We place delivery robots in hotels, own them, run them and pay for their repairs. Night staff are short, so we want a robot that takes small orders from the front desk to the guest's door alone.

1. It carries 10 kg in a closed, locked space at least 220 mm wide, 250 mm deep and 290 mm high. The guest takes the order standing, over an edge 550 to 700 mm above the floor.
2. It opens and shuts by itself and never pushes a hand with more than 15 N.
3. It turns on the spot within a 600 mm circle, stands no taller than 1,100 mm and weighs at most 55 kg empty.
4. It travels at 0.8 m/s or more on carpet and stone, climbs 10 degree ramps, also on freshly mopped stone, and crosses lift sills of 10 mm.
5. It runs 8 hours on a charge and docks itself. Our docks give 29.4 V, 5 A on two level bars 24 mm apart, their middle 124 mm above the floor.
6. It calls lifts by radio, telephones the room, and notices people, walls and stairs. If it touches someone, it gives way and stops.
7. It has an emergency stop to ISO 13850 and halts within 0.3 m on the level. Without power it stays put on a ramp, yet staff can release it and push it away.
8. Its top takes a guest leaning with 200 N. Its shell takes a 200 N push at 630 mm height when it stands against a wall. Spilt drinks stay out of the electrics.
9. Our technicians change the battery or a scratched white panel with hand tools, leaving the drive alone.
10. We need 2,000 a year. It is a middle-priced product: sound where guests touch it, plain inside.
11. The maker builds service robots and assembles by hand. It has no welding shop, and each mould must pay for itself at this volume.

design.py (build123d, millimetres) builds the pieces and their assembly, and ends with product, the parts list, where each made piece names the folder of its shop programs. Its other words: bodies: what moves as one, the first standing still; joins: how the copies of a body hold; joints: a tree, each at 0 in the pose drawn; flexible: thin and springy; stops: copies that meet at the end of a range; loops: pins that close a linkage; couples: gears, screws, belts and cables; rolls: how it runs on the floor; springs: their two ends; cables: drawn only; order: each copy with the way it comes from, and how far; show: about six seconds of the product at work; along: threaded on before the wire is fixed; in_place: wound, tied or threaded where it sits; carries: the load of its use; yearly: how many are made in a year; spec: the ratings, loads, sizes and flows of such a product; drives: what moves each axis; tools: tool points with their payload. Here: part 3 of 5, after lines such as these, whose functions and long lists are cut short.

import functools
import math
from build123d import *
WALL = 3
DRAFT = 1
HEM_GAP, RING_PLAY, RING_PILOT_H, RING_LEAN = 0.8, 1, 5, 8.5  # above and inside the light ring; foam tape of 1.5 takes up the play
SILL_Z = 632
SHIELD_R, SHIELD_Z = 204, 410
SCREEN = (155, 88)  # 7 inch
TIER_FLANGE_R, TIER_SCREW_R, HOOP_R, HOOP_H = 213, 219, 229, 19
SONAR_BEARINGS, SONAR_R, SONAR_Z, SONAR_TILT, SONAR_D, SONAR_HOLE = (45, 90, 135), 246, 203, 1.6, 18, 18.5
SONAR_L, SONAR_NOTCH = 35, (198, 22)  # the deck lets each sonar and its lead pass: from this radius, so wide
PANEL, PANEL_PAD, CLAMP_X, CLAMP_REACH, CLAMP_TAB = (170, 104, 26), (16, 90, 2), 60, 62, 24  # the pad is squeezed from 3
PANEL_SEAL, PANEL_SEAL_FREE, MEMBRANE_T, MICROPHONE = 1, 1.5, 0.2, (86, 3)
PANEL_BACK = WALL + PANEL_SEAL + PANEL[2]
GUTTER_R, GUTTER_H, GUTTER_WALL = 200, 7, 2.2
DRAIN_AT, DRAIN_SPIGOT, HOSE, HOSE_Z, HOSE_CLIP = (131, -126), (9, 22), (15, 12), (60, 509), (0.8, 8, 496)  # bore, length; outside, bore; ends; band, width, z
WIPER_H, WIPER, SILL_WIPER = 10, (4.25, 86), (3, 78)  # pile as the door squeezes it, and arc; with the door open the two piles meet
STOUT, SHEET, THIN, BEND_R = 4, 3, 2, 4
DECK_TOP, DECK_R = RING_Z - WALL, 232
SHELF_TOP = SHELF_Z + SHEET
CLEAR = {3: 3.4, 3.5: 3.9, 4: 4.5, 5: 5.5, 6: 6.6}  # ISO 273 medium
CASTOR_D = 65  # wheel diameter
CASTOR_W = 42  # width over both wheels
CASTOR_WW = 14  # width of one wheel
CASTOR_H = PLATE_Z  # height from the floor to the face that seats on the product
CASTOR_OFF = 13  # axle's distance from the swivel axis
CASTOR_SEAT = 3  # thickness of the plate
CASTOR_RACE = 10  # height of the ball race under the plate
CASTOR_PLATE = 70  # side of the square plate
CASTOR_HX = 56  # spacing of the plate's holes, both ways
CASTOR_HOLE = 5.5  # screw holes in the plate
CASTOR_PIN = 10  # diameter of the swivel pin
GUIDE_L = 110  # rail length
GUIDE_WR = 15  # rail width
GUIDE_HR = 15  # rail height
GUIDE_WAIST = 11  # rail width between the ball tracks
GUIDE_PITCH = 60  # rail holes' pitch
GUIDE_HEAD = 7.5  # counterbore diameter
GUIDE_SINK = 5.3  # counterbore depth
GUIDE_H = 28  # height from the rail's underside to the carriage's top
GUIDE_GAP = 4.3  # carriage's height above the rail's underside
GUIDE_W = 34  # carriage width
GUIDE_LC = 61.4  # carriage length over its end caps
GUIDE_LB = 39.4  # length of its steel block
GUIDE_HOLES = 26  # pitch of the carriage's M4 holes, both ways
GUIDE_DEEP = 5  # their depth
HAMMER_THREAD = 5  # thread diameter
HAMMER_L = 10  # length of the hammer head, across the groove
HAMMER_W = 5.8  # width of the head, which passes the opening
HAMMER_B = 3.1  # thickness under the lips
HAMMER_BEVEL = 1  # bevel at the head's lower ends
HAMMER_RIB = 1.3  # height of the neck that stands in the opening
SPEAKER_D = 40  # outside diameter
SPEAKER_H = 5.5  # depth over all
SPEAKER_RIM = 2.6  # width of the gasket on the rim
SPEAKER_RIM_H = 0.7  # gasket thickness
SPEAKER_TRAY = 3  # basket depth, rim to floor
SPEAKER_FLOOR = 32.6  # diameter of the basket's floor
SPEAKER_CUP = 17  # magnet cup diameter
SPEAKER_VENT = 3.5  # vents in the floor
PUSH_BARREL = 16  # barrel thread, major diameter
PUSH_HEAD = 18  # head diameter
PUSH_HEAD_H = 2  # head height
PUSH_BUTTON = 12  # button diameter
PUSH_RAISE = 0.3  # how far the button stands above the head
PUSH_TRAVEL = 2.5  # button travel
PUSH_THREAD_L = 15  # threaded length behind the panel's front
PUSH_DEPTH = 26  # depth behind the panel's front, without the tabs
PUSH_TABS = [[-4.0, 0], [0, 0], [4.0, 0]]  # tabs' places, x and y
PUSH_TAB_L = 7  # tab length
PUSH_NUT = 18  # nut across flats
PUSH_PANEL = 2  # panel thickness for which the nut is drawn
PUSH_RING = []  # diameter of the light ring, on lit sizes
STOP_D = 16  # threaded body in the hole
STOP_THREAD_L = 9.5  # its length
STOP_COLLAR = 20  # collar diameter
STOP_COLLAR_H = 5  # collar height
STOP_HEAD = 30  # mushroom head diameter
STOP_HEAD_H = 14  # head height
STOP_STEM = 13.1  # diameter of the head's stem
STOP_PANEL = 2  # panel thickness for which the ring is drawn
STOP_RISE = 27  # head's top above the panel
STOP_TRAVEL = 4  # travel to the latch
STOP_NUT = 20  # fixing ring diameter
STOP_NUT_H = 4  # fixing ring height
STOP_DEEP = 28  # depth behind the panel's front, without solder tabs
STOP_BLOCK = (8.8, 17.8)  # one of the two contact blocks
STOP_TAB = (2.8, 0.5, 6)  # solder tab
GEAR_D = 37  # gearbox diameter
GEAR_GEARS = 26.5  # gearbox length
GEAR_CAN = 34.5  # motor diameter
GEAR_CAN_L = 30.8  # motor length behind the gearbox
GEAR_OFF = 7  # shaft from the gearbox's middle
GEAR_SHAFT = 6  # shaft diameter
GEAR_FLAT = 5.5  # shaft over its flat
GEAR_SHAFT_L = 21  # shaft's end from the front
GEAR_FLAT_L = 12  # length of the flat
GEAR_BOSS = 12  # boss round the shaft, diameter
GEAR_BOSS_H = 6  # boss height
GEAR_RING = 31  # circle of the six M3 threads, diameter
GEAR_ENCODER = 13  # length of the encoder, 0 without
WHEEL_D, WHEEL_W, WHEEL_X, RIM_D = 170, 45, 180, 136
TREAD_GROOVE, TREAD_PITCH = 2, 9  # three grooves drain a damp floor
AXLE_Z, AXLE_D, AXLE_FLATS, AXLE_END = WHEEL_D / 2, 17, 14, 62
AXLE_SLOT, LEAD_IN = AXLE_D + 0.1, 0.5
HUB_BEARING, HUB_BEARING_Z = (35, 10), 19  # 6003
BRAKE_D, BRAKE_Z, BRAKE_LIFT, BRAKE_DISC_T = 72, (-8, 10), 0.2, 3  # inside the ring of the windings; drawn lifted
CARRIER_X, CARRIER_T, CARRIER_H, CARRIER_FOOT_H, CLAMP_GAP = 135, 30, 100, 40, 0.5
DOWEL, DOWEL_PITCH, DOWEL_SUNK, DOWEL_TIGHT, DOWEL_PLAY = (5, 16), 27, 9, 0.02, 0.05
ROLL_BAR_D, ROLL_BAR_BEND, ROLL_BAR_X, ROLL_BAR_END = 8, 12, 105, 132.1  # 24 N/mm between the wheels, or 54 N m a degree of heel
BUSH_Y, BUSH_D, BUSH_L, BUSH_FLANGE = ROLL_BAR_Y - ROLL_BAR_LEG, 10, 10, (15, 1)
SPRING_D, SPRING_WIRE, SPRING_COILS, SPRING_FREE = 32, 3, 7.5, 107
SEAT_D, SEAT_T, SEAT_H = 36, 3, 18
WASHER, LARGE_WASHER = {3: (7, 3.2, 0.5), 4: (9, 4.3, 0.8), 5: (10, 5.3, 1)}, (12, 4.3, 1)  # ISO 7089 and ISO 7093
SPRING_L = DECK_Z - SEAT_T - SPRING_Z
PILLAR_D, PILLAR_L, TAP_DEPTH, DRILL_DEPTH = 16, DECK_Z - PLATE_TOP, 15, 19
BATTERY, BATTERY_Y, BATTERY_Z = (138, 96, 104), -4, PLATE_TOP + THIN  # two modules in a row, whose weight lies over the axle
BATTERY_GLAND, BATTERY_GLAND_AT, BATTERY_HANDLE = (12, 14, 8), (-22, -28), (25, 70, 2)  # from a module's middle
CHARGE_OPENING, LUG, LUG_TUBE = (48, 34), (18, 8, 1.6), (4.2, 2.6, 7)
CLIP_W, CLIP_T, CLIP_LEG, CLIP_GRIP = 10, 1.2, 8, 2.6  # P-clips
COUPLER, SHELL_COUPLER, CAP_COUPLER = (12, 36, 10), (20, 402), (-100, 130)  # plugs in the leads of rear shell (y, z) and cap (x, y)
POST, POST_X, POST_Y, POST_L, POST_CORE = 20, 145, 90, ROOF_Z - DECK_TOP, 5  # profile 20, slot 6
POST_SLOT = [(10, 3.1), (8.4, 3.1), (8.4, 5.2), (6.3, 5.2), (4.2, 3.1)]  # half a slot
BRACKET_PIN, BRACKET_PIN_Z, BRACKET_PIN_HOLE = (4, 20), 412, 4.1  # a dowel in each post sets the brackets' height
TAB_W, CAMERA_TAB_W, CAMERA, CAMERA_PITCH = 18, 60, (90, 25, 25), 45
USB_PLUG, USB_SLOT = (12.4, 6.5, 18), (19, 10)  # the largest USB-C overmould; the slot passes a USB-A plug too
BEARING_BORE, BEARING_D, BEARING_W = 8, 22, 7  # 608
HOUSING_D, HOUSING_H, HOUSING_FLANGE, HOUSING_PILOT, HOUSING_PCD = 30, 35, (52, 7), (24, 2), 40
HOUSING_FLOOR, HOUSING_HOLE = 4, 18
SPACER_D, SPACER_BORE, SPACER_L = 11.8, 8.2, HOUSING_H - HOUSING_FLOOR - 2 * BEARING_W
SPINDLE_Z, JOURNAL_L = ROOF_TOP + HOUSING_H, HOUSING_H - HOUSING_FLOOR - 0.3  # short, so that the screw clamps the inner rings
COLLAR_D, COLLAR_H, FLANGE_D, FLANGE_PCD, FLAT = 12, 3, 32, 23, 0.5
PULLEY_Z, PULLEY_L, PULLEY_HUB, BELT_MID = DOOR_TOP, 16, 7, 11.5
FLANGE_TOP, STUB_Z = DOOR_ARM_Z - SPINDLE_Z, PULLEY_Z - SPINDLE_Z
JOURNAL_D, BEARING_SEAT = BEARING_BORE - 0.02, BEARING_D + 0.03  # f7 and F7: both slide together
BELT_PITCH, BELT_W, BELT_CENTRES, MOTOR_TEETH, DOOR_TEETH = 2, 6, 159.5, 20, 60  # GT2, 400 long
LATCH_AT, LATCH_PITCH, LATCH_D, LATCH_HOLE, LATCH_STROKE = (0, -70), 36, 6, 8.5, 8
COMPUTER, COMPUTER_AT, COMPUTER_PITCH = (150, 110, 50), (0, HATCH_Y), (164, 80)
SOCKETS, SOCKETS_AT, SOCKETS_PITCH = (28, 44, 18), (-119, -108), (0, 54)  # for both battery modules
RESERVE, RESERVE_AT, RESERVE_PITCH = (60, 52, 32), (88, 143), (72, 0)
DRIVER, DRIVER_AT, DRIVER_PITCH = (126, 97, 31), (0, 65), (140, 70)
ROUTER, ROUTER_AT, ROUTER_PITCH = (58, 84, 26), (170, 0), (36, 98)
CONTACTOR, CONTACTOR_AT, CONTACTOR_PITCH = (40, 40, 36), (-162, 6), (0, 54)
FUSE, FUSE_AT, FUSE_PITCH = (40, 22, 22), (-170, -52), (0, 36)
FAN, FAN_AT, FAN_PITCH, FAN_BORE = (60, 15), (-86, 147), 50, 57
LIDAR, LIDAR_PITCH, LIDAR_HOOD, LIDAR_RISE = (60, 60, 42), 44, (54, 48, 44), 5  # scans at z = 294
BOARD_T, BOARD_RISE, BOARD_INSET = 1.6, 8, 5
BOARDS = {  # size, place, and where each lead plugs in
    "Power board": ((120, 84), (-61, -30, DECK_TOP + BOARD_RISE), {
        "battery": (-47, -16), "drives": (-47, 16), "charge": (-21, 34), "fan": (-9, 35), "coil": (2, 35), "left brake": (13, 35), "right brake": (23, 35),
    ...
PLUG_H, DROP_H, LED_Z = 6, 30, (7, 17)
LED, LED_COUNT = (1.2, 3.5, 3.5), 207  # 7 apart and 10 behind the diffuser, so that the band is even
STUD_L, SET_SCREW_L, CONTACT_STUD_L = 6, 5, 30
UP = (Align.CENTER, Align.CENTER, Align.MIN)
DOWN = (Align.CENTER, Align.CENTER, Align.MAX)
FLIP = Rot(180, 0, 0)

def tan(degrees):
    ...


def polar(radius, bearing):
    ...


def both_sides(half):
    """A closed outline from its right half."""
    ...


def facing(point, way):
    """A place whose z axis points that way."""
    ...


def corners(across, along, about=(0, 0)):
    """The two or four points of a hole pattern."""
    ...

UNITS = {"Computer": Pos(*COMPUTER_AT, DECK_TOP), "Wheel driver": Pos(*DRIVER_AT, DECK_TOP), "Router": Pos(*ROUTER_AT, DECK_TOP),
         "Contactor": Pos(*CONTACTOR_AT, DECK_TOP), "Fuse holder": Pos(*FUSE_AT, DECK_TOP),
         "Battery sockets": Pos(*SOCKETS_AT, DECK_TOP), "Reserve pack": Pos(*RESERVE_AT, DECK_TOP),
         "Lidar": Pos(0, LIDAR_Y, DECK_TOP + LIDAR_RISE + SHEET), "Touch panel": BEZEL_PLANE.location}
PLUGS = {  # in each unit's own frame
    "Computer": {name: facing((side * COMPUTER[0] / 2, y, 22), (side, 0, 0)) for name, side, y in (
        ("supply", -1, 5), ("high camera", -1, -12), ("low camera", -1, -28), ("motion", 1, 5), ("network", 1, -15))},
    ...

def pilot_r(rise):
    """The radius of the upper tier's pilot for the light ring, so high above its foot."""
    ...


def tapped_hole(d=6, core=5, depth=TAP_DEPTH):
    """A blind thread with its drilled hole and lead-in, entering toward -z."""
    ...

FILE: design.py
def make_spring():
    with BuildPart() as spring:
        Cylinder(SPRING_D / 2, SPRING_L, align=UP)
        Hole(SPRING_D / 2 - SPRING_WIRE)
    return spring.part


def make_spring_seat():
    spigot = SPRING_D / 2 - SPRING_WIRE - 0.4
    with BuildPart() as seat:
        with BuildSketch(Plane.XZ):
            Polygon((CLEAR[4] / 2, 0), (SEAT_D / 2, 0), (SEAT_D / 2 - 0.1, SEAT_T), (spigot, SEAT_T), (spigot - 1, SEAT_H), (spigot - 2.6, SEAT_H),
                    (spigot - 2.9, SEAT_T), (CLEAR[4] / 2 + 0.1, SEAT_T), align=None)
        revolve()
    return seat.part


@functools.cache
def make_pillar():
    with BuildPart() as pillar:
        Cylinder(PILLAR_D / 2, PILLAR_L, align=UP)
        chamfer(pillar.edges().filter_by(GeomType.CIRCLE), LEAD_IN)
        with Locations(FLIP, Pos(0, 0, PILLAR_L)):
            add(tapped_hole(), mode=Mode.SUBTRACT)
    return pillar.part

def post_outline():
    corner = POST / 2 - 1
    side = [(POST / 2, -corner), *((x, -y) for x, y in POST_SLOT), *POST_SLOT[::-1], (POST / 2, corner)]
    return [(x * c - y * s, x * s + y * c) for c, s in ((1, 0), (0, 1), (-1, 0), (0, -1)) for x, y in side]


@functools.cache
def make_post():
    with BuildPart() as post:
        with BuildSketch():
            Polygon(*post_outline(), align=None)
            Circle(POST_CORE / 2, mode=Mode.SUBTRACT)
        extrude(amount=POST_L)
        with Locations(FLIP, Pos(0, 0, POST_L)):
            Hole(3, TAP_DEPTH)  # M6
        with Locations(facing((0, 0, BRACKET_PIN_Z - DECK_TOP), (1, 0, 0))):
            Hole((BRACKET_PIN[0] - DOWEL_TIGHT) / 2)
    return post.part


def make_bearing_housing():
    seat = BEARING_SEAT / 2
    with BuildPart() as housing:
        with BuildSketch(Plane.XZ) as half:
            Polygon((HOUSING_HOLE / 2, -HOUSING_PILOT[1]), (HOUSING_PILOT[0] / 2, -HOUSING_PILOT[1]), (HOUSING_PILOT[0] / 2, 0), (HOUSING_FLANGE[0] / 2, 0),
                    (HOUSING_FLANGE[0] / 2, HOUSING_FLANGE[1]), (HOUSING_D / 2, HOUSING_FLANGE[1]), (HOUSING_D / 2, HOUSING_H), (seat, HOUSING_H),
                    (seat, HOUSING_FLOOR), (HOUSING_HOLE / 2, HOUSING_FLOOR), align=None)
            chamfer([*half.vertices().group_by(Axis.Y)[-1], half.vertices().group_by(Axis.Y)[0].sort_by(Axis.X)[-1]], LEAD_IN)
        revolve()
        with PolarLocations(HOUSING_PCD / 2, 3):
            Hole(2)  # M4
    return housing.part


def make_bearing_spacer():
    with BuildPart() as spacer:
        Cylinder(SPACER_D / 2, SPACER_L, align=UP)
        chamfer(spacer.edges().sort_by(Axis.Z)[-1], LEAD_IN)
        Hole(SPACER_BORE / 2)
    return spacer.part


def make_spindle():
    """The origin is the collar's face on the upper bearing."""
    with BuildPart() as spindle:
        with Locations((0, 0, -JOURNAL_L)):
            Cylinder(JOURNAL_D / 2, JOURNAL_L + STUB_Z + PULLEY_L, align=UP)
        Cylinder(COLLAR_D / 2, STUB_Z, align=UP)
        rims = spindle.edges().filter_by(GeomType.CIRCLE).group_by(Axis.Z)
        chamfer([*rims[0], *rims[-1], rims[-2].sort_by(SortBy.RADIUS)[-1]], LEAD_IN)
        with BuildSketch(Plane.XY.offset(COLLAR_H)):
            Circle(FLANGE_D / 2)
            with PolarLocations(FLANGE_PCD / 2, 3, 60):
                Circle(2, mode=Mode.SUBTRACT)  # M4
        extrude(amount=FLANGE_TOP - COLLAR_H)
        with Locations((BEARING_BORE / 2 - FLAT, 0, STUB_Z + 1)):
            Box(FLAT, BEARING_BORE, PULLEY_L, align=(Align.MIN, Align.CENTER, Align.MIN), mode=Mode.SUBTRACT)
        with Locations(Pos(0, 0, -JOURNAL_L) * FLIP):
            add(tapped_hole(4, 3.3), mode=Mode.SUBTRACT)
    return spindle.part


# ---- Standard parts ----

@functools.cache
def make_screw(name):
    standard, size = name.split()
    d, length = map(float, size.lstrip("M").split("x"))
    across, high, crown = {"ISO4762": (1.5 * d + 1, d, 0.1), "ISO7380": (1.9 * d, 0.55 * d, 0.8), "TAPPING": (1.88 * d, 0.83 * d, 0.4)}[standard]
    with BuildPart() as screw:
        Cylinder(across / 2, high, align=UP)
        fillet(screw.edges().sort_by(Axis.Z)[-1], crown * high)
        Cylinder(d / 2, length, align=DOWN)
        chamfer(screw.edges().sort_by(Axis.Z)[0], d * (0.4 if standard == "TAPPING" else 0.12))
        with BuildSketch(Plane.XY.offset(high)):
            if standard in ("ISO4762", "ISO7380"):
                RegularPolygon(0.22 * across, 6)
            else:
                Rectangle(d, d / 4)
                Rectangle(d / 4, d)
        extrude(amount=-0.55 * high, mode=Mode.SUBTRACT)
    return screw.part


def make_set_screw(d, length):
    with BuildPart() as screw:
        Cylinder(d / 2, length, align=DOWN)
        with BuildSketch():
            RegularPolygon(d / 4, 6, major_radius=False)
        extrude(amount=-2, mode=Mode.SUBTRACT)
    return screw.part


def make_stud():
    with BuildPart() as stud:
        Cylinder(2, CONTACT_STUD_L, align=UP)
        chamfer(stud.edges().sort_by(Axis.Z)[-1], LEAD_IN)
    return stud.part


def make_dowel(d, length):
    with BuildPart() as dowel:
        Cylinder(d / 2, length, align=UP)
        chamfer(dowel.edges().filter_by(GeomType.CIRCLE), 0.3)
    return dowel.part


def make_insert():
    with BuildPart() as insert:
        Cylinder(2.5, STUD_L, align=DOWN)
        Hole(2)
    return insert.part


def make_ring(outside, bore, height):
    with BuildPart() as ring:
        Cylinder(outside / 2, height, align=UP)
        Hole(bore / 2)
    return ring.part


def make_nut(d, flats, height, collar=0):
    """With a collar it has a nylon insert; a long one is a standoff."""
    with BuildPart() as nut:
        with BuildSketch():
            RegularPolygon(flats / 2, 6, major_radius=False)
        extrude(amount=height)
        Cylinder(0.46 * flats, height + collar, align=UP)
        Hole(d / 2)
    return nut.part


@functools.cache
def make_standoff(d, length):
    """Male and female; the stud points down."""
    with BuildPart() as standoff:
        with BuildSketch():
            RegularPolygon((1.5 * d + 1) / 2, 6, major_radius=False)
        extrude(amount=length)
        Cylinder(d / 2, STUD_L, align=DOWN)
        with Locations((0, 0, length)):
            Hole(d / 2, min(length - 1, 8))
    return standoff.part


def make_bush():
    with BuildPart() as bush:
        Cylinder(BUSH_FLANGE[0] / 2, BUSH_FLANGE[1], align=UP)
        Cylinder(BUSH_D / 2 + 0.02, BUSH_L - BUSH_FLANGE[1], align=DOWN)
        Hole(ROLL_BAR_D / 2 + 0.04)
    return bush.part


def make_disc(d, thickness):
    with BuildPart() as disc:
        Cylinder(d / 2, thickness, align=UP)
    return disc.part


def make_rubber_mount(d, height, stud):
    """A rubber cylinder on a stud."""
    with BuildPart() as mount:
        Cylinder(d / 2, height, align=UP)
        Cylinder(stud / 2, STUD_L, align=DOWN)
    return mount.part


def make_lug():
    """A ring terminal; the wire leaves along x."""
    (length, width, thickness), (tube, bore, barrel) = LUG, LUG_TUBE
    end = length - width / 2
    with BuildPart() as lug:
        with BuildSketch():
            Circle(width / 2)
            Rectangle(end - barrel + 1, tube - 1, align=(Align.MIN, Align.CENTER))
            Circle(WASHER[4][1] / 2, mode=Mode.SUBTRACT)
        extrude(amount=thickness)
        with BuildSketch(Plane.YZ.offset(end)), Locations((0, tube / 2)):
            Circle(tube / 2 - 0.02)
            Circle(bore / 2, mode=Mode.SUBTRACT)
        extrude(amount=-barrel)
    return lug.part


def make_clip(d):
    """A P-clip about its screw; the cable runs along y."""
    x, loop, bend = -d / 2 - CLIP_LEG, (d + CLIP_T) / 2, 1 + CLIP_T / 2
    middle, upper = d / 2 + CLIP_T, CLIP_GRIP - CLIP_T / 2
    fall = math.degrees(math.asin((middle - upper - bend) / (loop + bend)))
    knee = x + polar(loop + bend, fall)[0]
    with BuildPart() as clip:
        with BuildLine(Plane.XZ) as path:
            Line((CLIP_W / 2, CLIP_T / 2), (x, CLIP_T / 2))
            CenterArc((x, middle), loop, -90, -270 - fall)
            CenterArc((knee, upper + bend), bend, 180 - fall, 90 + fall)
            Line((knee, upper), (CLIP_W / 2, upper))
        with BuildSketch(facing((CLIP_W / 2, 0, CLIP_T / 2), (-1, 0, 0))):
            Rectangle(CLIP_W, CLIP_T)
        sweep(path=path.line)
        Hole(2.2)
    return clip.part


def make_grommet(hole, bore, plate):
    with BuildPart() as grommet:
        with Locations((0, 0, plate)):
            Cylinder(hole / 2 + 2.5, 2, align=UP)
        Cone(hole / 2 - 0.5, hole / 2 + 1, 3, align=DOWN)
        Cylinder(hole / 2, plate, align=UP)
        Hole(bore / 2)
    return grommet.part


def make_slab(length, width, height):
    with BuildPart() as slab:
        Box(length, width, height, align=UP)
    return slab.part


def make_wiper(radius, pile, arc):
    """A pile strip along the sill, before or behind the door; radius is that of its inner face."""
    with BuildPart() as strip:
        with BuildSketch(Plane.XZ.rotated((0, 0, 270 - arc / 2))):
            with Locations((radius, SILL_Z - 2)):
                Rectangle(pile, WIPER_H, align=(Align.MIN, Align.MAX))
        revolve(revolution_arc=arc)
    return strip.part


def make_gutter_tape():
    """Seals the gutter's rim against the shield."""
    with BuildPart() as tape:
        with BuildSketch(Plane.XZ.rotated((0, 0, 270 - SILL_WIPER[1] / 2))):
            top, low, shield = SHELF_TOP + GUTTER_H, SHELF_TOP + GUTTER_H - 4, SHIELD_R - WALL
            Polygon((GUTTER_R - (top - low) * tan(DRAFT), low), (shield, low), (shield, top), (GUTTER_R, top), align=None)
        revolve(revolution_arc=SILL_WIPER[1])
    return tape.part


def make_hose_clip():
    band, width, _ = HOSE_CLIP
    with BuildPart() as clip:
        Cylinder(HOSE[0] / 2 + band, width, align=UP)
        with PolarLocations(HOSE[0] / 2 + 3, 2, 240, 120):
            Box(6, band, width, align=UP)  # the ears that open it
        Hole(HOSE[0] / 2 - 0.1)
    return clip.part


def make_ring_tape():
    low, high = 1, RING_PILOT_H
    with BuildPart() as tape:
        with BuildSketch(Plane.XZ):
            Polygon((pilot_r(low), low), (pilot_r(low) + RING_PLAY, low), (pilot_r(high) + RING_PLAY, high), (pilot_r(high), high), align=None)
        revolve()
    return tape.part


def make_panel_seal():
    """Drawn free; the panel squeezes it by a third. The origin is the middle of the bezel's face."""
    with BuildPart() as seal:
        with BuildSketch(Plane.XY.offset(-WALL)):
            RectangleRounded(*PANEL[:2], 6)
            RectangleRounded(SCREEN[0] + 3, SCREEN[1] + 4, 2, mode=Mode.SUBTRACT)
        extrude(amount=-PANEL_SEAL_FREE)
    return seal.part


# ---- Bought units ----

@functools.cache
def make_hub_stator():
    """Axle, wound stator and encoder board. z points outward from the wheel's middle."""
    shoulder = WHEEL_X - CARRIER_X - CARRIER_T / 2
    with BuildPart() as stator:
        with BuildSketch():
            Circle(58)
            with PolarLocations(50, 27):
                Rectangle(20, 3, mode=Mode.SUBTRACT)
            with PolarLocations(27, 6):
                Circle(7, mode=Mode.SUBTRACT)
        extrude(amount=12, both=True)
        with Locations((0, 0, BRAKE_Z[0])):
            Cylinder(BRAKE_D / 2 + 1, WHEEL_W, align=UP, mode=Mode.SUBTRACT)
        Cylinder(11, 2 * HUB_BEARING_Z - HUB_BEARING[1])
        with Locations((0, 0, -AXLE_END)):
            Cylinder(AXLE_D / 2, AXLE_END + 24, align=UP)
            with GridLocations(0, AXLE_FLATS + 4, 1, 2):
                Box(AXLE_D, 4, AXLE_END - shoulder, align=UP, mode=Mode.SUBTRACT)
        with Locations((0, 38, -12)):
            Box(30, 14, 3, align=DOWN)
    return stator.part


@functools.cache
def make_hub_rotor():
    with BuildPart() as rotor:
        Cylinder(RIM_D / 2, WHEEL_W - 2)
        with Locations((0, 0, 1)):
            Cylinder(24, WHEEL_W + 7)
        Cylinder(58.6, 34, mode=Mode.SUBTRACT)
        Cylinder(HUB_BEARING[0] / 2, 2 * HUB_BEARING_Z + HUB_BEARING[1], mode=Mode.SUBTRACT)
        with Locations((0, 0, 25)):
            Cylinder(AXLE_D / 2 + 0.2, AXLE_END, align=DOWN, mode=Mode.SUBTRACT)
    return rotor.part


def make_hub_brake():
    """Coil, springs and pressure plate, on the stator. Without current the springs press the plate on the disc."""
    with BuildPart() as brake:
        with BuildSketch(Plane.XY.offset(BRAKE_Z[0])):
            Circle(BRAKE_D / 2)
            Circle(11, mode=Mode.SUBTRACT)
        extrude(amount=BRAKE_Z[1] - BRAKE_Z[0])
    return brake.part


def make_brake_disc():
    """The lined disc, whose hub is fast to the rotor's cover."""
    face = BRAKE_Z[1] + BRAKE_LIFT
    with BuildPart() as disc:
        with BuildSketch(Plane.XZ):
            Polygon((19, face), (BRAKE_D / 2, face), (BRAKE_D / 2, face + BRAKE_DISC_T), (25, face + BRAKE_DISC_T), (25, 17), (19, 17), align=None)
        revolve()
    return disc.part


def make_tyre():
    with BuildPart() as tyre:
        Cylinder(WHEEL_D / 2, WHEEL_W)
        fillet(tyre.edges().filter_by(GeomType.CIRCLE), 9)
        Hole(RIM_D / 2)
        with BuildSketch(Plane.XZ), Locations((WHEEL_D / 2, 0)), GridLocations(0, TREAD_PITCH, 1, 3):
            Rectangle(2 * TREAD_GROOVE, TREAD_GROOVE)
        revolve(mode=Mode.SUBTRACT)
    return tyre.part


def make_battery():
    with BuildPart() as pack:
        Box(*BATTERY, align=UP)
        fillet(pack.edges(), 4)
        with Locations((*BATTERY_GLAND_AT, BATTERY[2])):
            Box(*BATTERY_GLAND, align=UP)  # its lead carries both poles and the protection board's on-off input
        with Locations((0, 0, BATTERY[2])):
            Box(*BATTERY_HANDLE, align=UP)  # the lifting strap, lying flat
    return pack.part


def make_drop_sensor():
    with BuildPart() as sensor:
        with BuildSketch():
            RegularPolygon(8.5, 6, major_radius=False)
        extrude(amount=4)
        Cylinder(6, 12, align=DOWN)  # M12 x 1
        Cylinder(5.5, DROP_H, align=UP)
    return sensor.part


def make_barrel_sensor(length):
    with BuildPart() as sensor:
        Cylinder(6, length, align=DOWN)  # M12 x 1
        chamfer(sensor.edges().filter_by(GeomType.CIRCLE), 0.3)
    return sensor.part


def make_sonar():
    with BuildPart() as sonar:
        Cylinder(SONAR_D / 2 + 2, 1, align=UP)
        chamfer(sonar.edges().sort_by(Axis.Z)[-1], 0.7)
        Cylinder(SONAR_D / 2, SONAR_L, align=DOWN)
        chamfer(sonar.edges().sort_by(Axis.Z)[0], 1)
    return sonar.part


def make_led_strip():
    with BuildPart() as strip:
        with BuildSketch(Plane.XZ):
            foot, head = HOOP_R - LED_Z[0] * tan(0.6) + 0.05, HOOP_R - LED_Z[1] * tan(0.6) + 0.05
            Polygon((foot, LED_Z[0]), (foot + 0.6, LED_Z[0]), (head + 0.6, LED_Z[1]), (head, LED_Z[1]), align=None)
        revolve()
        with Locations((0, 0, sum(LED_Z) / 2)), PolarLocations(HOOP_R + 0.8, LED_COUNT, 1):
            Box(*LED)
    return strip.part


def cased(size, pitch, plugs):
    """A case on a flange with screw holes, and a plug at each of its sockets."""
    with BuildPart() as unit:
        with BuildSketch():
            RectangleRounded(max(size[0], pitch[0] + 10), max(size[1], pitch[1] + 10), 3)
            with Locations(*corners(*pitch)):
                Circle(CLEAR[4] / 2, mode=Mode.SUBTRACT)
        extrude(amount=THIN)
        with BuildSketch():
            RectangleRounded(*size[:2], 3)
        extrude(amount=size[2])
        with Locations(*plugs.values()):
            Box(11, 9, PLUG_H, align=UP)
    return unit.part


def make_computer():
    with BuildPart() as computer:
        add(cased(COMPUTER, COMPUTER_PITCH, PLUGS["Computer"]))
        with Locations((0, 0, COMPUTER[2])), GridLocations(8, 0, 17, 1):
            Box(5, COMPUTER[1], 12, align=DOWN, mode=Mode.SUBTRACT)  # cooling fins
    return computer.part


def make_wheel_driver():
    return cased(DRIVER, DRIVER_PITCH, PLUGS["Wheel driver"])


def make_router():
    with BuildPart() as router:
        add(cased(ROUTER, ROUTER_PITCH, PLUGS["Router"]))
        with Locations((0, -35, ROUTER[2])), GridLocations(19, 0, 3, 1):
            Cone(5, 3.5, 105, align=UP)  # aerials: Wi-Fi, mobile data, lift radio
    return router.part


def make_contactor():
    return cased(CONTACTOR, CONTACTOR_PITCH, PLUGS["Contactor"])


def make_fuse_holder():
    return cased(FUSE, FUSE_PITCH, PLUGS["Fuse holder"])


def make_battery_sockets():
    return cased(SOCKETS, SOCKETS_PITCH, PLUGS["Battery sockets"])


def make_reserve_pack():
    return cased(RESERVE, RESERVE_PITCH, PLUGS["Reserve pack"])


def make_lead_coupler():
    """A socket in its holder; the cover's plug comes from +y and latches."""
    width, length, height = COUPLER
    with BuildPart() as coupler:
        with Locations((0, -length / 2, 0)):
            Box(width, 2 * length / 3, height, align=(Align.CENTER, Align.MIN, Align.MIN))
        with Locations((0, 0, height / 2)):
            Box(width - 2, length, height - 2)
        with Locations((0, length / 4, height)):
            Box(4, length / 3, 3)  # latch
    return coupler.part


def make_fan():
    side, depth = FAN
    with BuildPart() as fan:
        with BuildSketch():
            RectangleRounded(side, side, 5)
            Circle(FAN_BORE / 2, mode=Mode.SUBTRACT)
            with GridLocations(FAN_PITCH, FAN_PITCH, 2, 2):
                Circle(2.15, mode=Mode.SUBTRACT)
            Circle(14.5)
        extrude(amount=depth)
        with PolarLocations(21.5, 3):
            Box(15, 3, 2.4, align=UP)  # struts
        with Locations((0, 0, 9)), PolarLocations(20, 7):
            Box(13, 14, 1, rotation=(35, 0, 0))  # blades
    return fan.part


def make_lidar():
    with BuildPart() as lidar:
        with BuildSketch():
            RectangleRounded(*LIDAR[:2], 6)
        extrude(amount=LIDAR[2])
        with Locations((0, 0, LIDAR[2])):
            Cone(LIDAR_HOOD[0] / 2, LIDAR_HOOD[1] / 2, LIDAR_HOOD[2], align=UP)
        with Locations(*PLUGS["Lidar"].values()):
            Cylinder(6, PLUG_H, align=UP)
        with GridLocations(LIDAR_PITCH, LIDAR_PITCH, 2, 2):
            Cylinder(1.5, 6, align=UP, mode=Mode.SUBTRACT)
    return lidar.part


def make_depth_camera():
    with BuildPart() as camera:
        with BuildSketch():
            SlotOverall(*CAMERA[:2])
        extrude(amount=CAMERA[2])
        fillet(camera.edges().group_by(Axis.Z)[-1], 2)
        with Locations((0, 0, CAMERA[2])), GridLocations(25, 0, 3, 1):
            Hole(5, 1)  # two lenses and the projector
        with GridLocations(CAMERA_PITCH, 0, 2, 1):
            Cylinder(1.5, 6, align=UP, mode=Mode.SUBTRACT)
        with BuildSketch():
            RectangleRounded(*USB_PLUG[:2], 1.5)
        extrude(amount=-USB_PLUG[2])
    return camera.part


def make_touch_panel():
    """The origin is the middle of the bezel's face."""
    with BuildPart() as panel:
        with BuildSketch(Plane.XY.offset(-PANEL_BACK)):
            RectangleRounded(*PANEL[:2], 6)
        extrude(amount=PANEL[2])
        with BuildSketch(Plane.XY.offset(-PANEL_BACK)):
            RectangleRounded(SCREEN[0] - 1, SCREEN[1] - 1, 2)
        extrude(amount=PANEL_BACK - 0.5)
        with Locations(*PLUGS["Touch panel"].values()):
            Box(11, 9, PLUG_H, align=UP)
    return panel.part


def tip_radius(teeth):
    return teeth * BELT_PITCH / (2 * math.pi) - 0.25  # GT2


def make_pulley(teeth, bore, hub, screw):
    with BuildPart() as pulley:
        Cylinder(hub / 2, PULLEY_HUB, align=UP)
        with Locations((0, 0, PULLEY_HUB), (0, 0, PULLEY_L - 1)):
            Cylinder(tip_radius(teeth) + 2, 1, align=UP)
        with BuildSketch(Plane.XY.offset(PULLEY_HUB + 1)):
            Circle(tip_radius(teeth))
            with PolarLocations(tip_radius(teeth) - 0.15, teeth):
                Circle(0.6, mode=Mode.SUBTRACT)
        extrude(amount=PULLEY_L - PULLEY_HUB - 2)
        Hole(bore / 2)
        with Locations(facing((0, 0, PULLEY_HUB / 2), (1, 0, 0))):
            Cylinder(screw / 2, hub, align=UP, mode=Mode.SUBTRACT)
    return pulley.part


def make_belt():
    small, large = tip_radius(MOTOR_TEETH), tip_radius(DOOR_TEETH)
    leave = 90 + math.degrees(math.asin((large - small) / BELT_CENTRES))
    with BuildPart() as belt:
        with BuildSketch():
            for grow, mode in ((0.65, Mode.ADD), (0.01, Mode.SUBTRACT)):
                door = [Vector(polar(large + grow, bearing)) for bearing in (-leave, 0, leave)]
                motor = [Vector(polar(small + grow, bearing)) - (BELT_CENTRES, 0) for bearing in (leave, 180, -leave)]
                with BuildLine():
                    ThreePointArc(*door)
                    Line(door[2], motor[0])
                    ThreePointArc(*motor)
                    Line(motor[2], door[0])
                make_face(mode=mode)
        extrude(amount=BELT_W / 2, both=True)
    return belt.part


def make_latch():
    with BuildPart() as latch:
        with BuildSketch():
            RectangleRounded(LATCH_PITCH + 8, 20, 2)
            with GridLocations(LATCH_PITCH, 0, 2, 1):
                Circle(CLEAR[3] / 2, mode=Mode.SUBTRACT)
        extrude(amount=THIN)
        Box(26, 20, 38, align=UP)
        with Locations((0, 0, 10)):
            Cylinder(LATCH_D / 2 + 0.05, 30, align=UP, mode=Mode.SUBTRACT)
            Cylinder(4.55, 10 + LATCH_STROKE, align=UP, mode=Mode.SUBTRACT)
    return latch.part


def make_latch_bolt():
    with BuildPart() as bolt:
        with Locations((0, 0, 10 + LATCH_STROKE)):
            Cylinder(4.5, 10, align=UP)
            Cylinder(LATCH_D / 2, 30, align=UP)
        chamfer(bolt.edges().sort_by(Axis.Z)[-1], 1)
    return bolt.part


# ---- Catalogue units ----

def make_castor_mount():
    with BuildPart() as mount:
        Box(CASTOR_PLATE, CASTOR_PLATE, CASTOR_SEAT, align=DOWN)
        fillet(mount.edges().filter_by(Axis.Z), 4)
        with GridLocations(CASTOR_HX, CASTOR_HX, 2, 2):
            Cylinder(CASTOR_HOLE / 2, 3 * CASTOR_SEAT, mode=Mode.SUBTRACT)
        Cylinder(CASTOR_PLATE * 0.36, CASTOR_SEAT + CASTOR_RACE, align=DOWN)  # ball race
        Cylinder(CASTOR_PIN / 2, CASTOR_SEAT + CASTOR_RACE + CASTOR_D * 0.45, align=DOWN)
    return mount.part


def make_castor_hood():
    axle = CASTOR_D / 2 - CASTOR_H
    gap = CASTOR_W - 2 * CASTOR_WW
    with BuildPart() as hood:
        with BuildSketch(Plane.XZ):
            with Locations((CASTOR_OFF, axle)):
                Circle(CASTOR_D / 2 + 3)
                Rectangle(3 * CASTOR_D, 3 * CASTOR_D, rotation=35, align=(Align.CENTER, Align.MAX), mode=Mode.SUBTRACT)
        extrude(amount=CASTOR_W / 2 - 0.5, both=True)
        fillet(hood.edges().filter_by(GeomType.CIRCLE), 1.5)
        with Locations((0, 0, -CASTOR_SEAT - CASTOR_RACE - 0.2)):  # the boss that turns on the pin
            Cylinder(gap / 2 + 1.5, CASTOR_D * 0.5, align=(Align.CENTER, Align.CENTER, Align.MAX))
        with Locations(Location((CASTOR_OFF, 0, axle), (90, 0, 0))):
            Cylinder(CASTOR_D * 0.3, gap)
        for s in (-1, 1):  # room for the wheels
            with Locations(Location((CASTOR_OFF, s * (CASTOR_W + gap) / 4, axle), (90, 0, 0))):
                Cylinder(CASTOR_D / 2 + 1, CASTOR_WW, mode=Mode.SUBTRACT)
        with Locations(Location((CASTOR_OFF, 0, axle), (90, 0, 0))):
            Cylinder(3, CASTOR_W - 8)  # steel axle
        Cylinder(CASTOR_PIN / 2 + 0.1, 2 * (CASTOR_SEAT + CASTOR_RACE + CASTOR_D * 0.45 + 0.2), mode=Mode.SUBTRACT)
    return hood.part


def castor_helper(side):
    with BuildPart() as wheel:
        with Locations(Location((CASTOR_OFF, side * (CASTOR_W - CASTOR_WW + 0.3) / 2, CASTOR_D / 2 - CASTOR_H), (90, 0, 0))):
            Cylinder(CASTOR_D / 2, CASTOR_WW - 0.3)
            fillet(wheel.edges().filter_by(GeomType.CIRCLE), 2.5)
        with Locations(Location((CASTOR_OFF, side * CASTOR_W / 2, CASTOR_D / 2 - CASTOR_H), (90, 0, 0))):
            Cylinder(CASTOR_D * 0.36, 3, mode=Mode.SUBTRACT)  # the disc lies in from the tread
        with Locations(Location((CASTOR_OFF, side * (CASTOR_W / 2 - 1.5), CASTOR_D / 2 - CASTOR_H), (90, 0, 0))):
            Cylinder(CASTOR_D * 0.12, 3)  # hub, level with the tread
        with Locations(Location((CASTOR_OFF, 0, CASTOR_D / 2 - CASTOR_H), (90, 0, 0))):
            Cylinder(3.1, CASTOR_W - 7.8, mode=Mode.SUBTRACT)
    return wheel.part


def make_castor_left_wheel():
    return castor_helper(1)


def make_castor_right_wheel():
    return castor_helper(-1)


def guide_section(length, play=0):
    """The rail's section, grown by the play, drawn along x."""
    w, n, h = GUIDE_WR / 2 + play, GUIDE_WAIST / 2 + play, GUIDE_HR
    with BuildPart() as bar:
        with BuildSketch(Plane.YZ):
            Polygon(*both_sides([(w, -play), (w, h * 0.45), (n, h * 0.58), (n, h * 0.68), (w, h * 0.8), (w, h * 0.95 + play), (w - h * 0.05, h + play)]), align=None)
        extrude(amount=length / 2, both=True)
    return bar.part


def make_guide_rail():
    with BuildPart() as rail:
        add(guide_section(GUIDE_L))
        with Locations((0, 0, GUIDE_HR)), GridLocations(GUIDE_PITCH, 0, 2, 1):
            CounterBoreHole(CLEAR[4] / 2, GUIDE_HEAD / 2, GUIDE_SINK)
    return rail.part


def make_guide_carriage():
    with BuildPart() as carriage:
        with Locations((0, 0, GUIDE_H)):
            Box(GUIDE_LB, GUIDE_W, GUIDE_H - GUIDE_GAP, align=DOWN)
        chamfer(carriage.edges().filter_by(Axis.X).group_by(Axis.Z)[-1], LEAD_IN)
        with Locations((0, 0, GUIDE_GAP)):
            Box(GUIDE_LC, GUIDE_W - 1, GUIDE_H - GUIDE_GAP - 1, align=UP)  # end caps and seals
        add(guide_section(GUIDE_LC, 0.15), mode=Mode.SUBTRACT)
        with Locations((0, 0, GUIDE_H)), GridLocations(GUIDE_HOLES, GUIDE_HOLES, 2, 2):
            Hole(2, GUIDE_DEEP)  # M4
    return carriage.part


def make_hammer_nut():
    with BuildPart() as nut:
        with BuildSketch(Plane.YZ):
            with BuildLine():
                Polyline((-HAMMER_L / 2, 0), (-HAMMER_L / 2, HAMMER_BEVEL - HAMMER_B), (HAMMER_BEVEL - HAMMER_L / 2, -HAMMER_B), (HAMMER_L / 2 - HAMMER_BEVEL, -HAMMER_B), (HAMMER_L / 2, HAMMER_BEVEL - HAMMER_B), (HAMMER_L / 2, 0), close=True)
            make_face()
        extrude(amount=HAMMER_W / 2, both=True)
        with BuildSketch() as plan:
            Rectangle(HAMMER_W, HAMMER_L)
            fillet([v for v in plan.vertices() if v.X * v.Y > 0], HAMMER_W * 0.45)  # two corners are round, so that it can turn one way
        extrude(amount=-HAMMER_B, mode=Mode.INTERSECT)
        with BuildSketch() as neck:
            Rectangle(HAMMER_W, HAMMER_W)
            fillet([v for v in neck.vertices() if v.X * v.Y > 0], HAMMER_W * 0.45)  # the neck's other corners stop it at a quarter turn
        extrude(amount=HAMMER_RIB)
        Cylinder(HAMMER_THREAD / 2, 4 * HAMMER_B, mode=Mode.SUBTRACT)
    return nut.part


def make_speaker_basket():
    a, b, g = SPEAKER_D / 2 - SPEAKER_RIM - 0.8, SPEAKER_FLOOR / 2, -SPEAKER_RIM_H
    with BuildPart() as basket:
        with BuildSketch(Plane.XZ):  # 0.5 mm sheet, pressed to a tray with a flat rim
            with BuildLine():
                Polyline((0, -SPEAKER_TRAY), (b, -SPEAKER_TRAY), (a, g), (SPEAKER_D / 2, g), (SPEAKER_D / 2, g - 0.5), (a + 0.5, g - 0.5), (b + 0.4, -SPEAKER_TRAY - 0.5), (0, -SPEAKER_TRAY - 0.5), close=True)
            make_face()
        revolve(axis=Axis.Z)
        with PolarLocations((SPEAKER_CUP + SPEAKER_FLOOR) / 4, 6):
            Cylinder(SPEAKER_VENT / 2, 100, mode=Mode.SUBTRACT)
        with Locations((0, 0, -SPEAKER_H)):
            Cylinder(SPEAKER_CUP / 2, SPEAKER_H - SPEAKER_TRAY, align=(Align.CENTER, Align.CENTER, Align.MIN))  # the magnet in its cup
        fillet(basket.edges().group_by(Axis.Z)[0], 0.5)
    return basket.part


def make_speaker_cone():
    a, g, c = SPEAKER_D / 2 - SPEAKER_RIM, -SPEAKER_RIM_H, SPEAKER_CUP * 0.36
    roll, low = 0.07 * SPEAKER_D, -SPEAKER_TRAY + 0.6
    with BuildPart() as cone:
        with BuildSketch(Plane.XZ):  # rim, roll, cone and dome: one curve drawn twice, 0.25 mm apart
            with BuildLine():
                for up in (0, 0.25):
                    Line((a - 0.02, g + up), (a - 0.8, g + up))
                    ThreePointArc((a - 0.8, g + up), (a - 0.8 - roll / 2, g + up + 0.1 * roll), (a - 0.8 - roll, g + up))
                    Line((a - 0.8 - roll, g + up), (c, low + up))
                    ThreePointArc((c, low + up), (c / 2, low + up + 0.19 * c), (0, low + up + 0.25 * c))
                Line((a - 0.02, g), (a - 0.02, g + 0.25))
                Line((0, low + 0.25 * c), (0, low + 0.25 * c + 0.25))
            make_face()
        revolve(axis=Axis.Z)
    return cone.part


def make_speaker_gasket():
    with BuildPart() as gasket:
        Cylinder(SPEAKER_D / 2, SPEAKER_RIM_H, align=(Align.CENTER, Align.CENTER, Align.MAX))
        Cylinder(SPEAKER_D / 2 - SPEAKER_RIM, SPEAKER_RIM_H, align=(Align.CENTER, Align.CENTER, Align.MAX), mode=Mode.SUBTRACT)
    return gasket.part


def make_speaker_terminals():
    wide = (SPEAKER_FLOOR - SPEAKER_CUP) / 2 - 0.6
    with BuildPart() as terminals:
        with Locations((0, -(SPEAKER_FLOOR + SPEAKER_CUP) / 4, -SPEAKER_TRAY - 0.5)):
            Box(SPEAKER_CUP * 0.38, wide, 0.6, align=(Align.CENTER, Align.CENTER, Align.MAX))
        with Locations((-SPEAKER_CUP * 0.1, -(SPEAKER_FLOOR + SPEAKER_CUP) / 4, -SPEAKER_TRAY - 1.1), (SPEAKER_CUP * 0.1, -(SPEAKER_FLOOR + SPEAKER_CUP) / 4, -SPEAKER_TRAY - 1.1)):
            Cylinder(min(wide, SPEAKER_CUP * 0.2) * 0.4, 0.2, align=(Align.CENTER, Align.CENTER, Align.MAX))  # solder
    return terminals.part


def make_push_body():
    with BuildPart() as body:
        with Locations((0, 0, PUSH_HEAD_H / 2)):
            Cylinder(PUSH_HEAD / 2, PUSH_HEAD_H)
        chamfer(body.edges().sort_by(Axis.Z)[-1], 0.8)
        with Locations((0, 0, -PUSH_THREAD_L / 2)):
            Cylinder(PUSH_BARREL / 2, PUSH_THREAD_L)
        with Locations((0, 0, -PUSH_DEPTH / 2)):
            Cylinder(PUSH_BARREL / 2 - 1, PUSH_DEPTH)  # plastic switch block
        with Locations(*[(x, y, -PUSH_DEPTH - PUSH_TAB_L / 2) for x, y in PUSH_TABS]):
            Box(0.5, 2.2 if PUSH_BARREL < 14 else 2.8, PUSH_TAB_L)
        with Locations(*[Location((x, y, -PUSH_DEPTH - PUSH_TAB_L + 2), (0, 90, 0)) for x, y in PUSH_TABS]):
            Cylinder(0.6, 1, mode=Mode.SUBTRACT)
        for ring in PUSH_RING:  # light ring round the button
            with Locations((0, 0, PUSH_HEAD_H)):
                Cylinder(ring / 2, 0.5, mode=Mode.SUBTRACT)
        with Locations((0, 0, PUSH_HEAD_H - 2.6 - PUSH_TRAVEL)):
            Cylinder(PUSH_BUTTON / 2 + 0.1, 9, align=(Align.CENTER, Align.CENTER, Align.MIN), mode=Mode.SUBTRACT)
    return body.part


def make_push_button():
    with BuildPart() as button:
        with Locations((0, 0, PUSH_HEAD_H - 2.5)):
            Cylinder(PUSH_BUTTON / 2, 2.5 + PUSH_RAISE, align=(Align.CENTER, Align.CENTER, Align.MIN))
        fillet(button.edges().sort_by(Axis.Z)[-1], 0.25)
    return button.part


def make_push_nut():
    with BuildPart() as nut:
        with BuildSketch(Plane.XY.offset(-PUSH_PANEL)):
            RegularPolygon(PUSH_NUT / 2, 6, major_radius=False)
            Circle(PUSH_BARREL / 2 + 0.04, mode=Mode.SUBTRACT)
        extrude(amount=-3)
    return nut.part

def make_stop_body():
    """The origin is the panel's face."""
    with BuildPart() as body:
        Cylinder(STOP_COLLAR / 2, STOP_COLLAR_H, align=UP)
        fillet(body.edges().group_by(Axis.Z)[-1], 1.2)
        Cylinder(STOP_D / 2, STOP_THREAD_L, align=DOWN)
        with Locations((0, 0, STOP_COLLAR_H)):
            Hole(STOP_STEM / 2 + 0.15, STOP_TRAVEL + 1)
    return body.part


def make_stop_head():
    with BuildPart() as head:
        with Locations((0, 0, STOP_RISE)):
            Cylinder(STOP_HEAD / 2, STOP_HEAD_H, align=DOWN)
        fillet(head.edges().group_by(Axis.Z)[-1], STOP_HEAD_H / 2)
        fillet(head.edges().group_by(Axis.Z)[0], 1.5)
        with Locations((0, 0, STOP_COLLAR_H - 0.8)):
            Cylinder(STOP_STEM / 2, STOP_RISE - STOP_COLLAR_H - 2, align=UP)
    return head.part


def make_stop_nut():
    with BuildPart() as nut:
        with BuildSketch(Plane.XY.offset(-STOP_PANEL)):
            Circle(STOP_NUT / 2)
            with PolarLocations(STOP_NUT / 2, 12):
                Circle(1, mode=Mode.SUBTRACT)
            Circle(STOP_D / 2, mode=Mode.SUBTRACT)
        extrude(amount=-STOP_NUT_H)
    return nut.part


def make_stop_contacts():
    width, length = STOP_BLOCK
    with BuildPart() as contacts:
        with BuildSketch(Plane.XY.offset(-STOP_THREAD_L)):
            RectangleRounded(STOP_COLLAR, STOP_COLLAR, 2)  # coupling on the body's end
        extrude(amount=-6)
        with Locations((0, 0, -STOP_DEEP)):
            with GridLocations(width, 0, 2, 1):
                Box(width - 0.3, length, STOP_DEEP - STOP_THREAD_L, align=UP)
            with GridLocations(width, length - 4.5, 2, 2):
                Box(*STOP_TAB, align=DOWN)
    return contacts.part


def make_gear_motor():
    end = -GEAR_GEARS - GEAR_CAN_L
    top = Align.CENTER, Align.CENTER, Align.MAX
    with BuildPart() as motor:
        with Locations((0, -GEAR_OFF, 0)):
            Cylinder(GEAR_D / 2, 3, align=top)  # front plate
            Cylinder(GEAR_D / 2 - 0.3, GEAR_GEARS, align=top)
            with Locations((0, 0, 1 - GEAR_GEARS)):
                Cylinder(GEAR_D / 2, 1, align=top)
            with Locations((0, 0, -GEAR_GEARS)):
                Cylinder(GEAR_CAN / 2, GEAR_CAN_L, align=top)
            with PolarLocations(GEAR_RING / 2, 6, 30):
                Cylinder(1.5, 6, mode=Mode.SUBTRACT)
        fillet(motor.edges().filter_by(GeomType.CIRCLE).group_by(Axis.Z)[0], 2)
        Cylinder(GEAR_BOSS / 2, GEAR_BOSS_H, align=(Align.CENTER, Align.CENTER, Align.MIN))
        Cylinder(GEAR_SHAFT / 2 + 0.03, 2 * GEAR_BOSS_H, mode=Mode.SUBTRACT)
        with Locations((0, -GEAR_OFF, end)):
            Cylinder(5, 2.5, align=top)  # rear bearing
        with Locations((-11, -GEAR_OFF, end), (11, -GEAR_OFF, end)):
            Box(0.5, 3, 6, align=top)  # terminals
        if GEAR_ENCODER:
            with Locations((0, -GEAR_OFF, end - 2.5)):
                Cylinder(GEAR_CAN / 2 - 1, 1.6, align=top)  # its board, on the rear bearing and terminals
                Cylinder(7, GEAR_ENCODER - 2.5, align=top)  # magnet on the motor's rear shaft
                with Locations((0, -11, 0)):
                    Box(15, 6, 7, align=top)  # plug for six wires
    return motor.part


def make_gear_shaft():
    with BuildPart() as shaft:
        with Locations((0, 0, -GEAR_BOSS_H + 0.1)):
            Cylinder(GEAR_SHAFT / 2, GEAR_SHAFT_L + GEAR_BOSS_H - 0.1, align=(Align.CENTER, Align.CENTER, Align.MIN))
        chamfer(shaft.edges().group_by(Axis.Z)[-1], 0.5)
        with Locations((0, GEAR_FLAT - GEAR_SHAFT / 2, GEAR_SHAFT_L - GEAR_FLAT_L)):
            Box(GEAR_SHAFT, GEAR_SHAFT, GEAR_FLAT_L, align=(Align.CENTER, Align.MIN, Align.MIN), mode=Mode.SUBTRACT)
    return shaft.part


# ---- Harness ----

POLES = [(-1, "red"), (1, "black")]


def lead(d, *points, colour="black", first="frame"):
    """A cable along straight runs whose corners are rounded; its start and first two bends may ride on another body."""
    points = [Vector(p) for p in points]
    runs = [b - a for a, b in zip(points, points[1:])]
    room = [run.length * (0.95 if k in (0, len(runs) - 1) else 0.49) for k, run in enumerate(runs)]
    through = [[first, points[0], runs[0]]]
    for k, corner in enumerate(points[1:-1]):
        body = first if k < 2 else "frame"
        reach = min(4 * d * tan(runs[k].get_angle(runs[k + 1]) / 2), room[k], room[k + 1])
        through += [[body, corner - runs[k].normalized() * reach, runs[k]], [body, corner + runs[k + 1].normalized() * reach, runs[k + 1]]]
    through.append(["frame", points[-1], runs[-1]])
    return {"d": d, "finish": f"{colour} rubber", "through": [[body, list(point), list(way.normalized())] for body, point, way in through]}


def plug(unit, name, aside=0):
    """The place where a lead leaves a board or a unit."""
    if unit in BOARDS:
        _, place, sockets = BOARDS[unit]
        return Pos(place) * Pos(*sockets[name], BOARD_T) * Pos(aside, 0, 0)
    return UNITS[unit] * PLUGS[unit][name] * Pos(aside, 0, PLUG_H)


def out(place, z=None, reach=18):
    """Points from a plug to the height z, first straight out of it if it lies on its side."""
    start, way = place.position, Plane(place).z_dir
    points = [start] if abs(way.Z) > 0.9 else [start, start + way * reach]
    return points + ([Vector(points[-1].X, points[-1].Y, z)] if z else [])


def hop(d, start, end, z, *via, colour="black", reach=18):
    """A lead that crosses from one plug to another at the height z."""
    return lead(d, *out(start, z, reach), *[(*point, z) for point in via], *out(end, z, reach)[::-1], colour=colour)


def rising(d, start, way, lane, z, end, colour="black", first="frame"):
    """A lead that comes along the points start, climbs through a cable way in its own lane, and crosses to end at the height z."""
    x, y = way[0] + lane[0], way[1] + lane[1]
    return lead(d, *start, (x, y, Vector(start[-1]).Z), (x, y, z), *(out(end, z)[::-1] if isinstance(end, Location) else end), colour=colour, first=first)
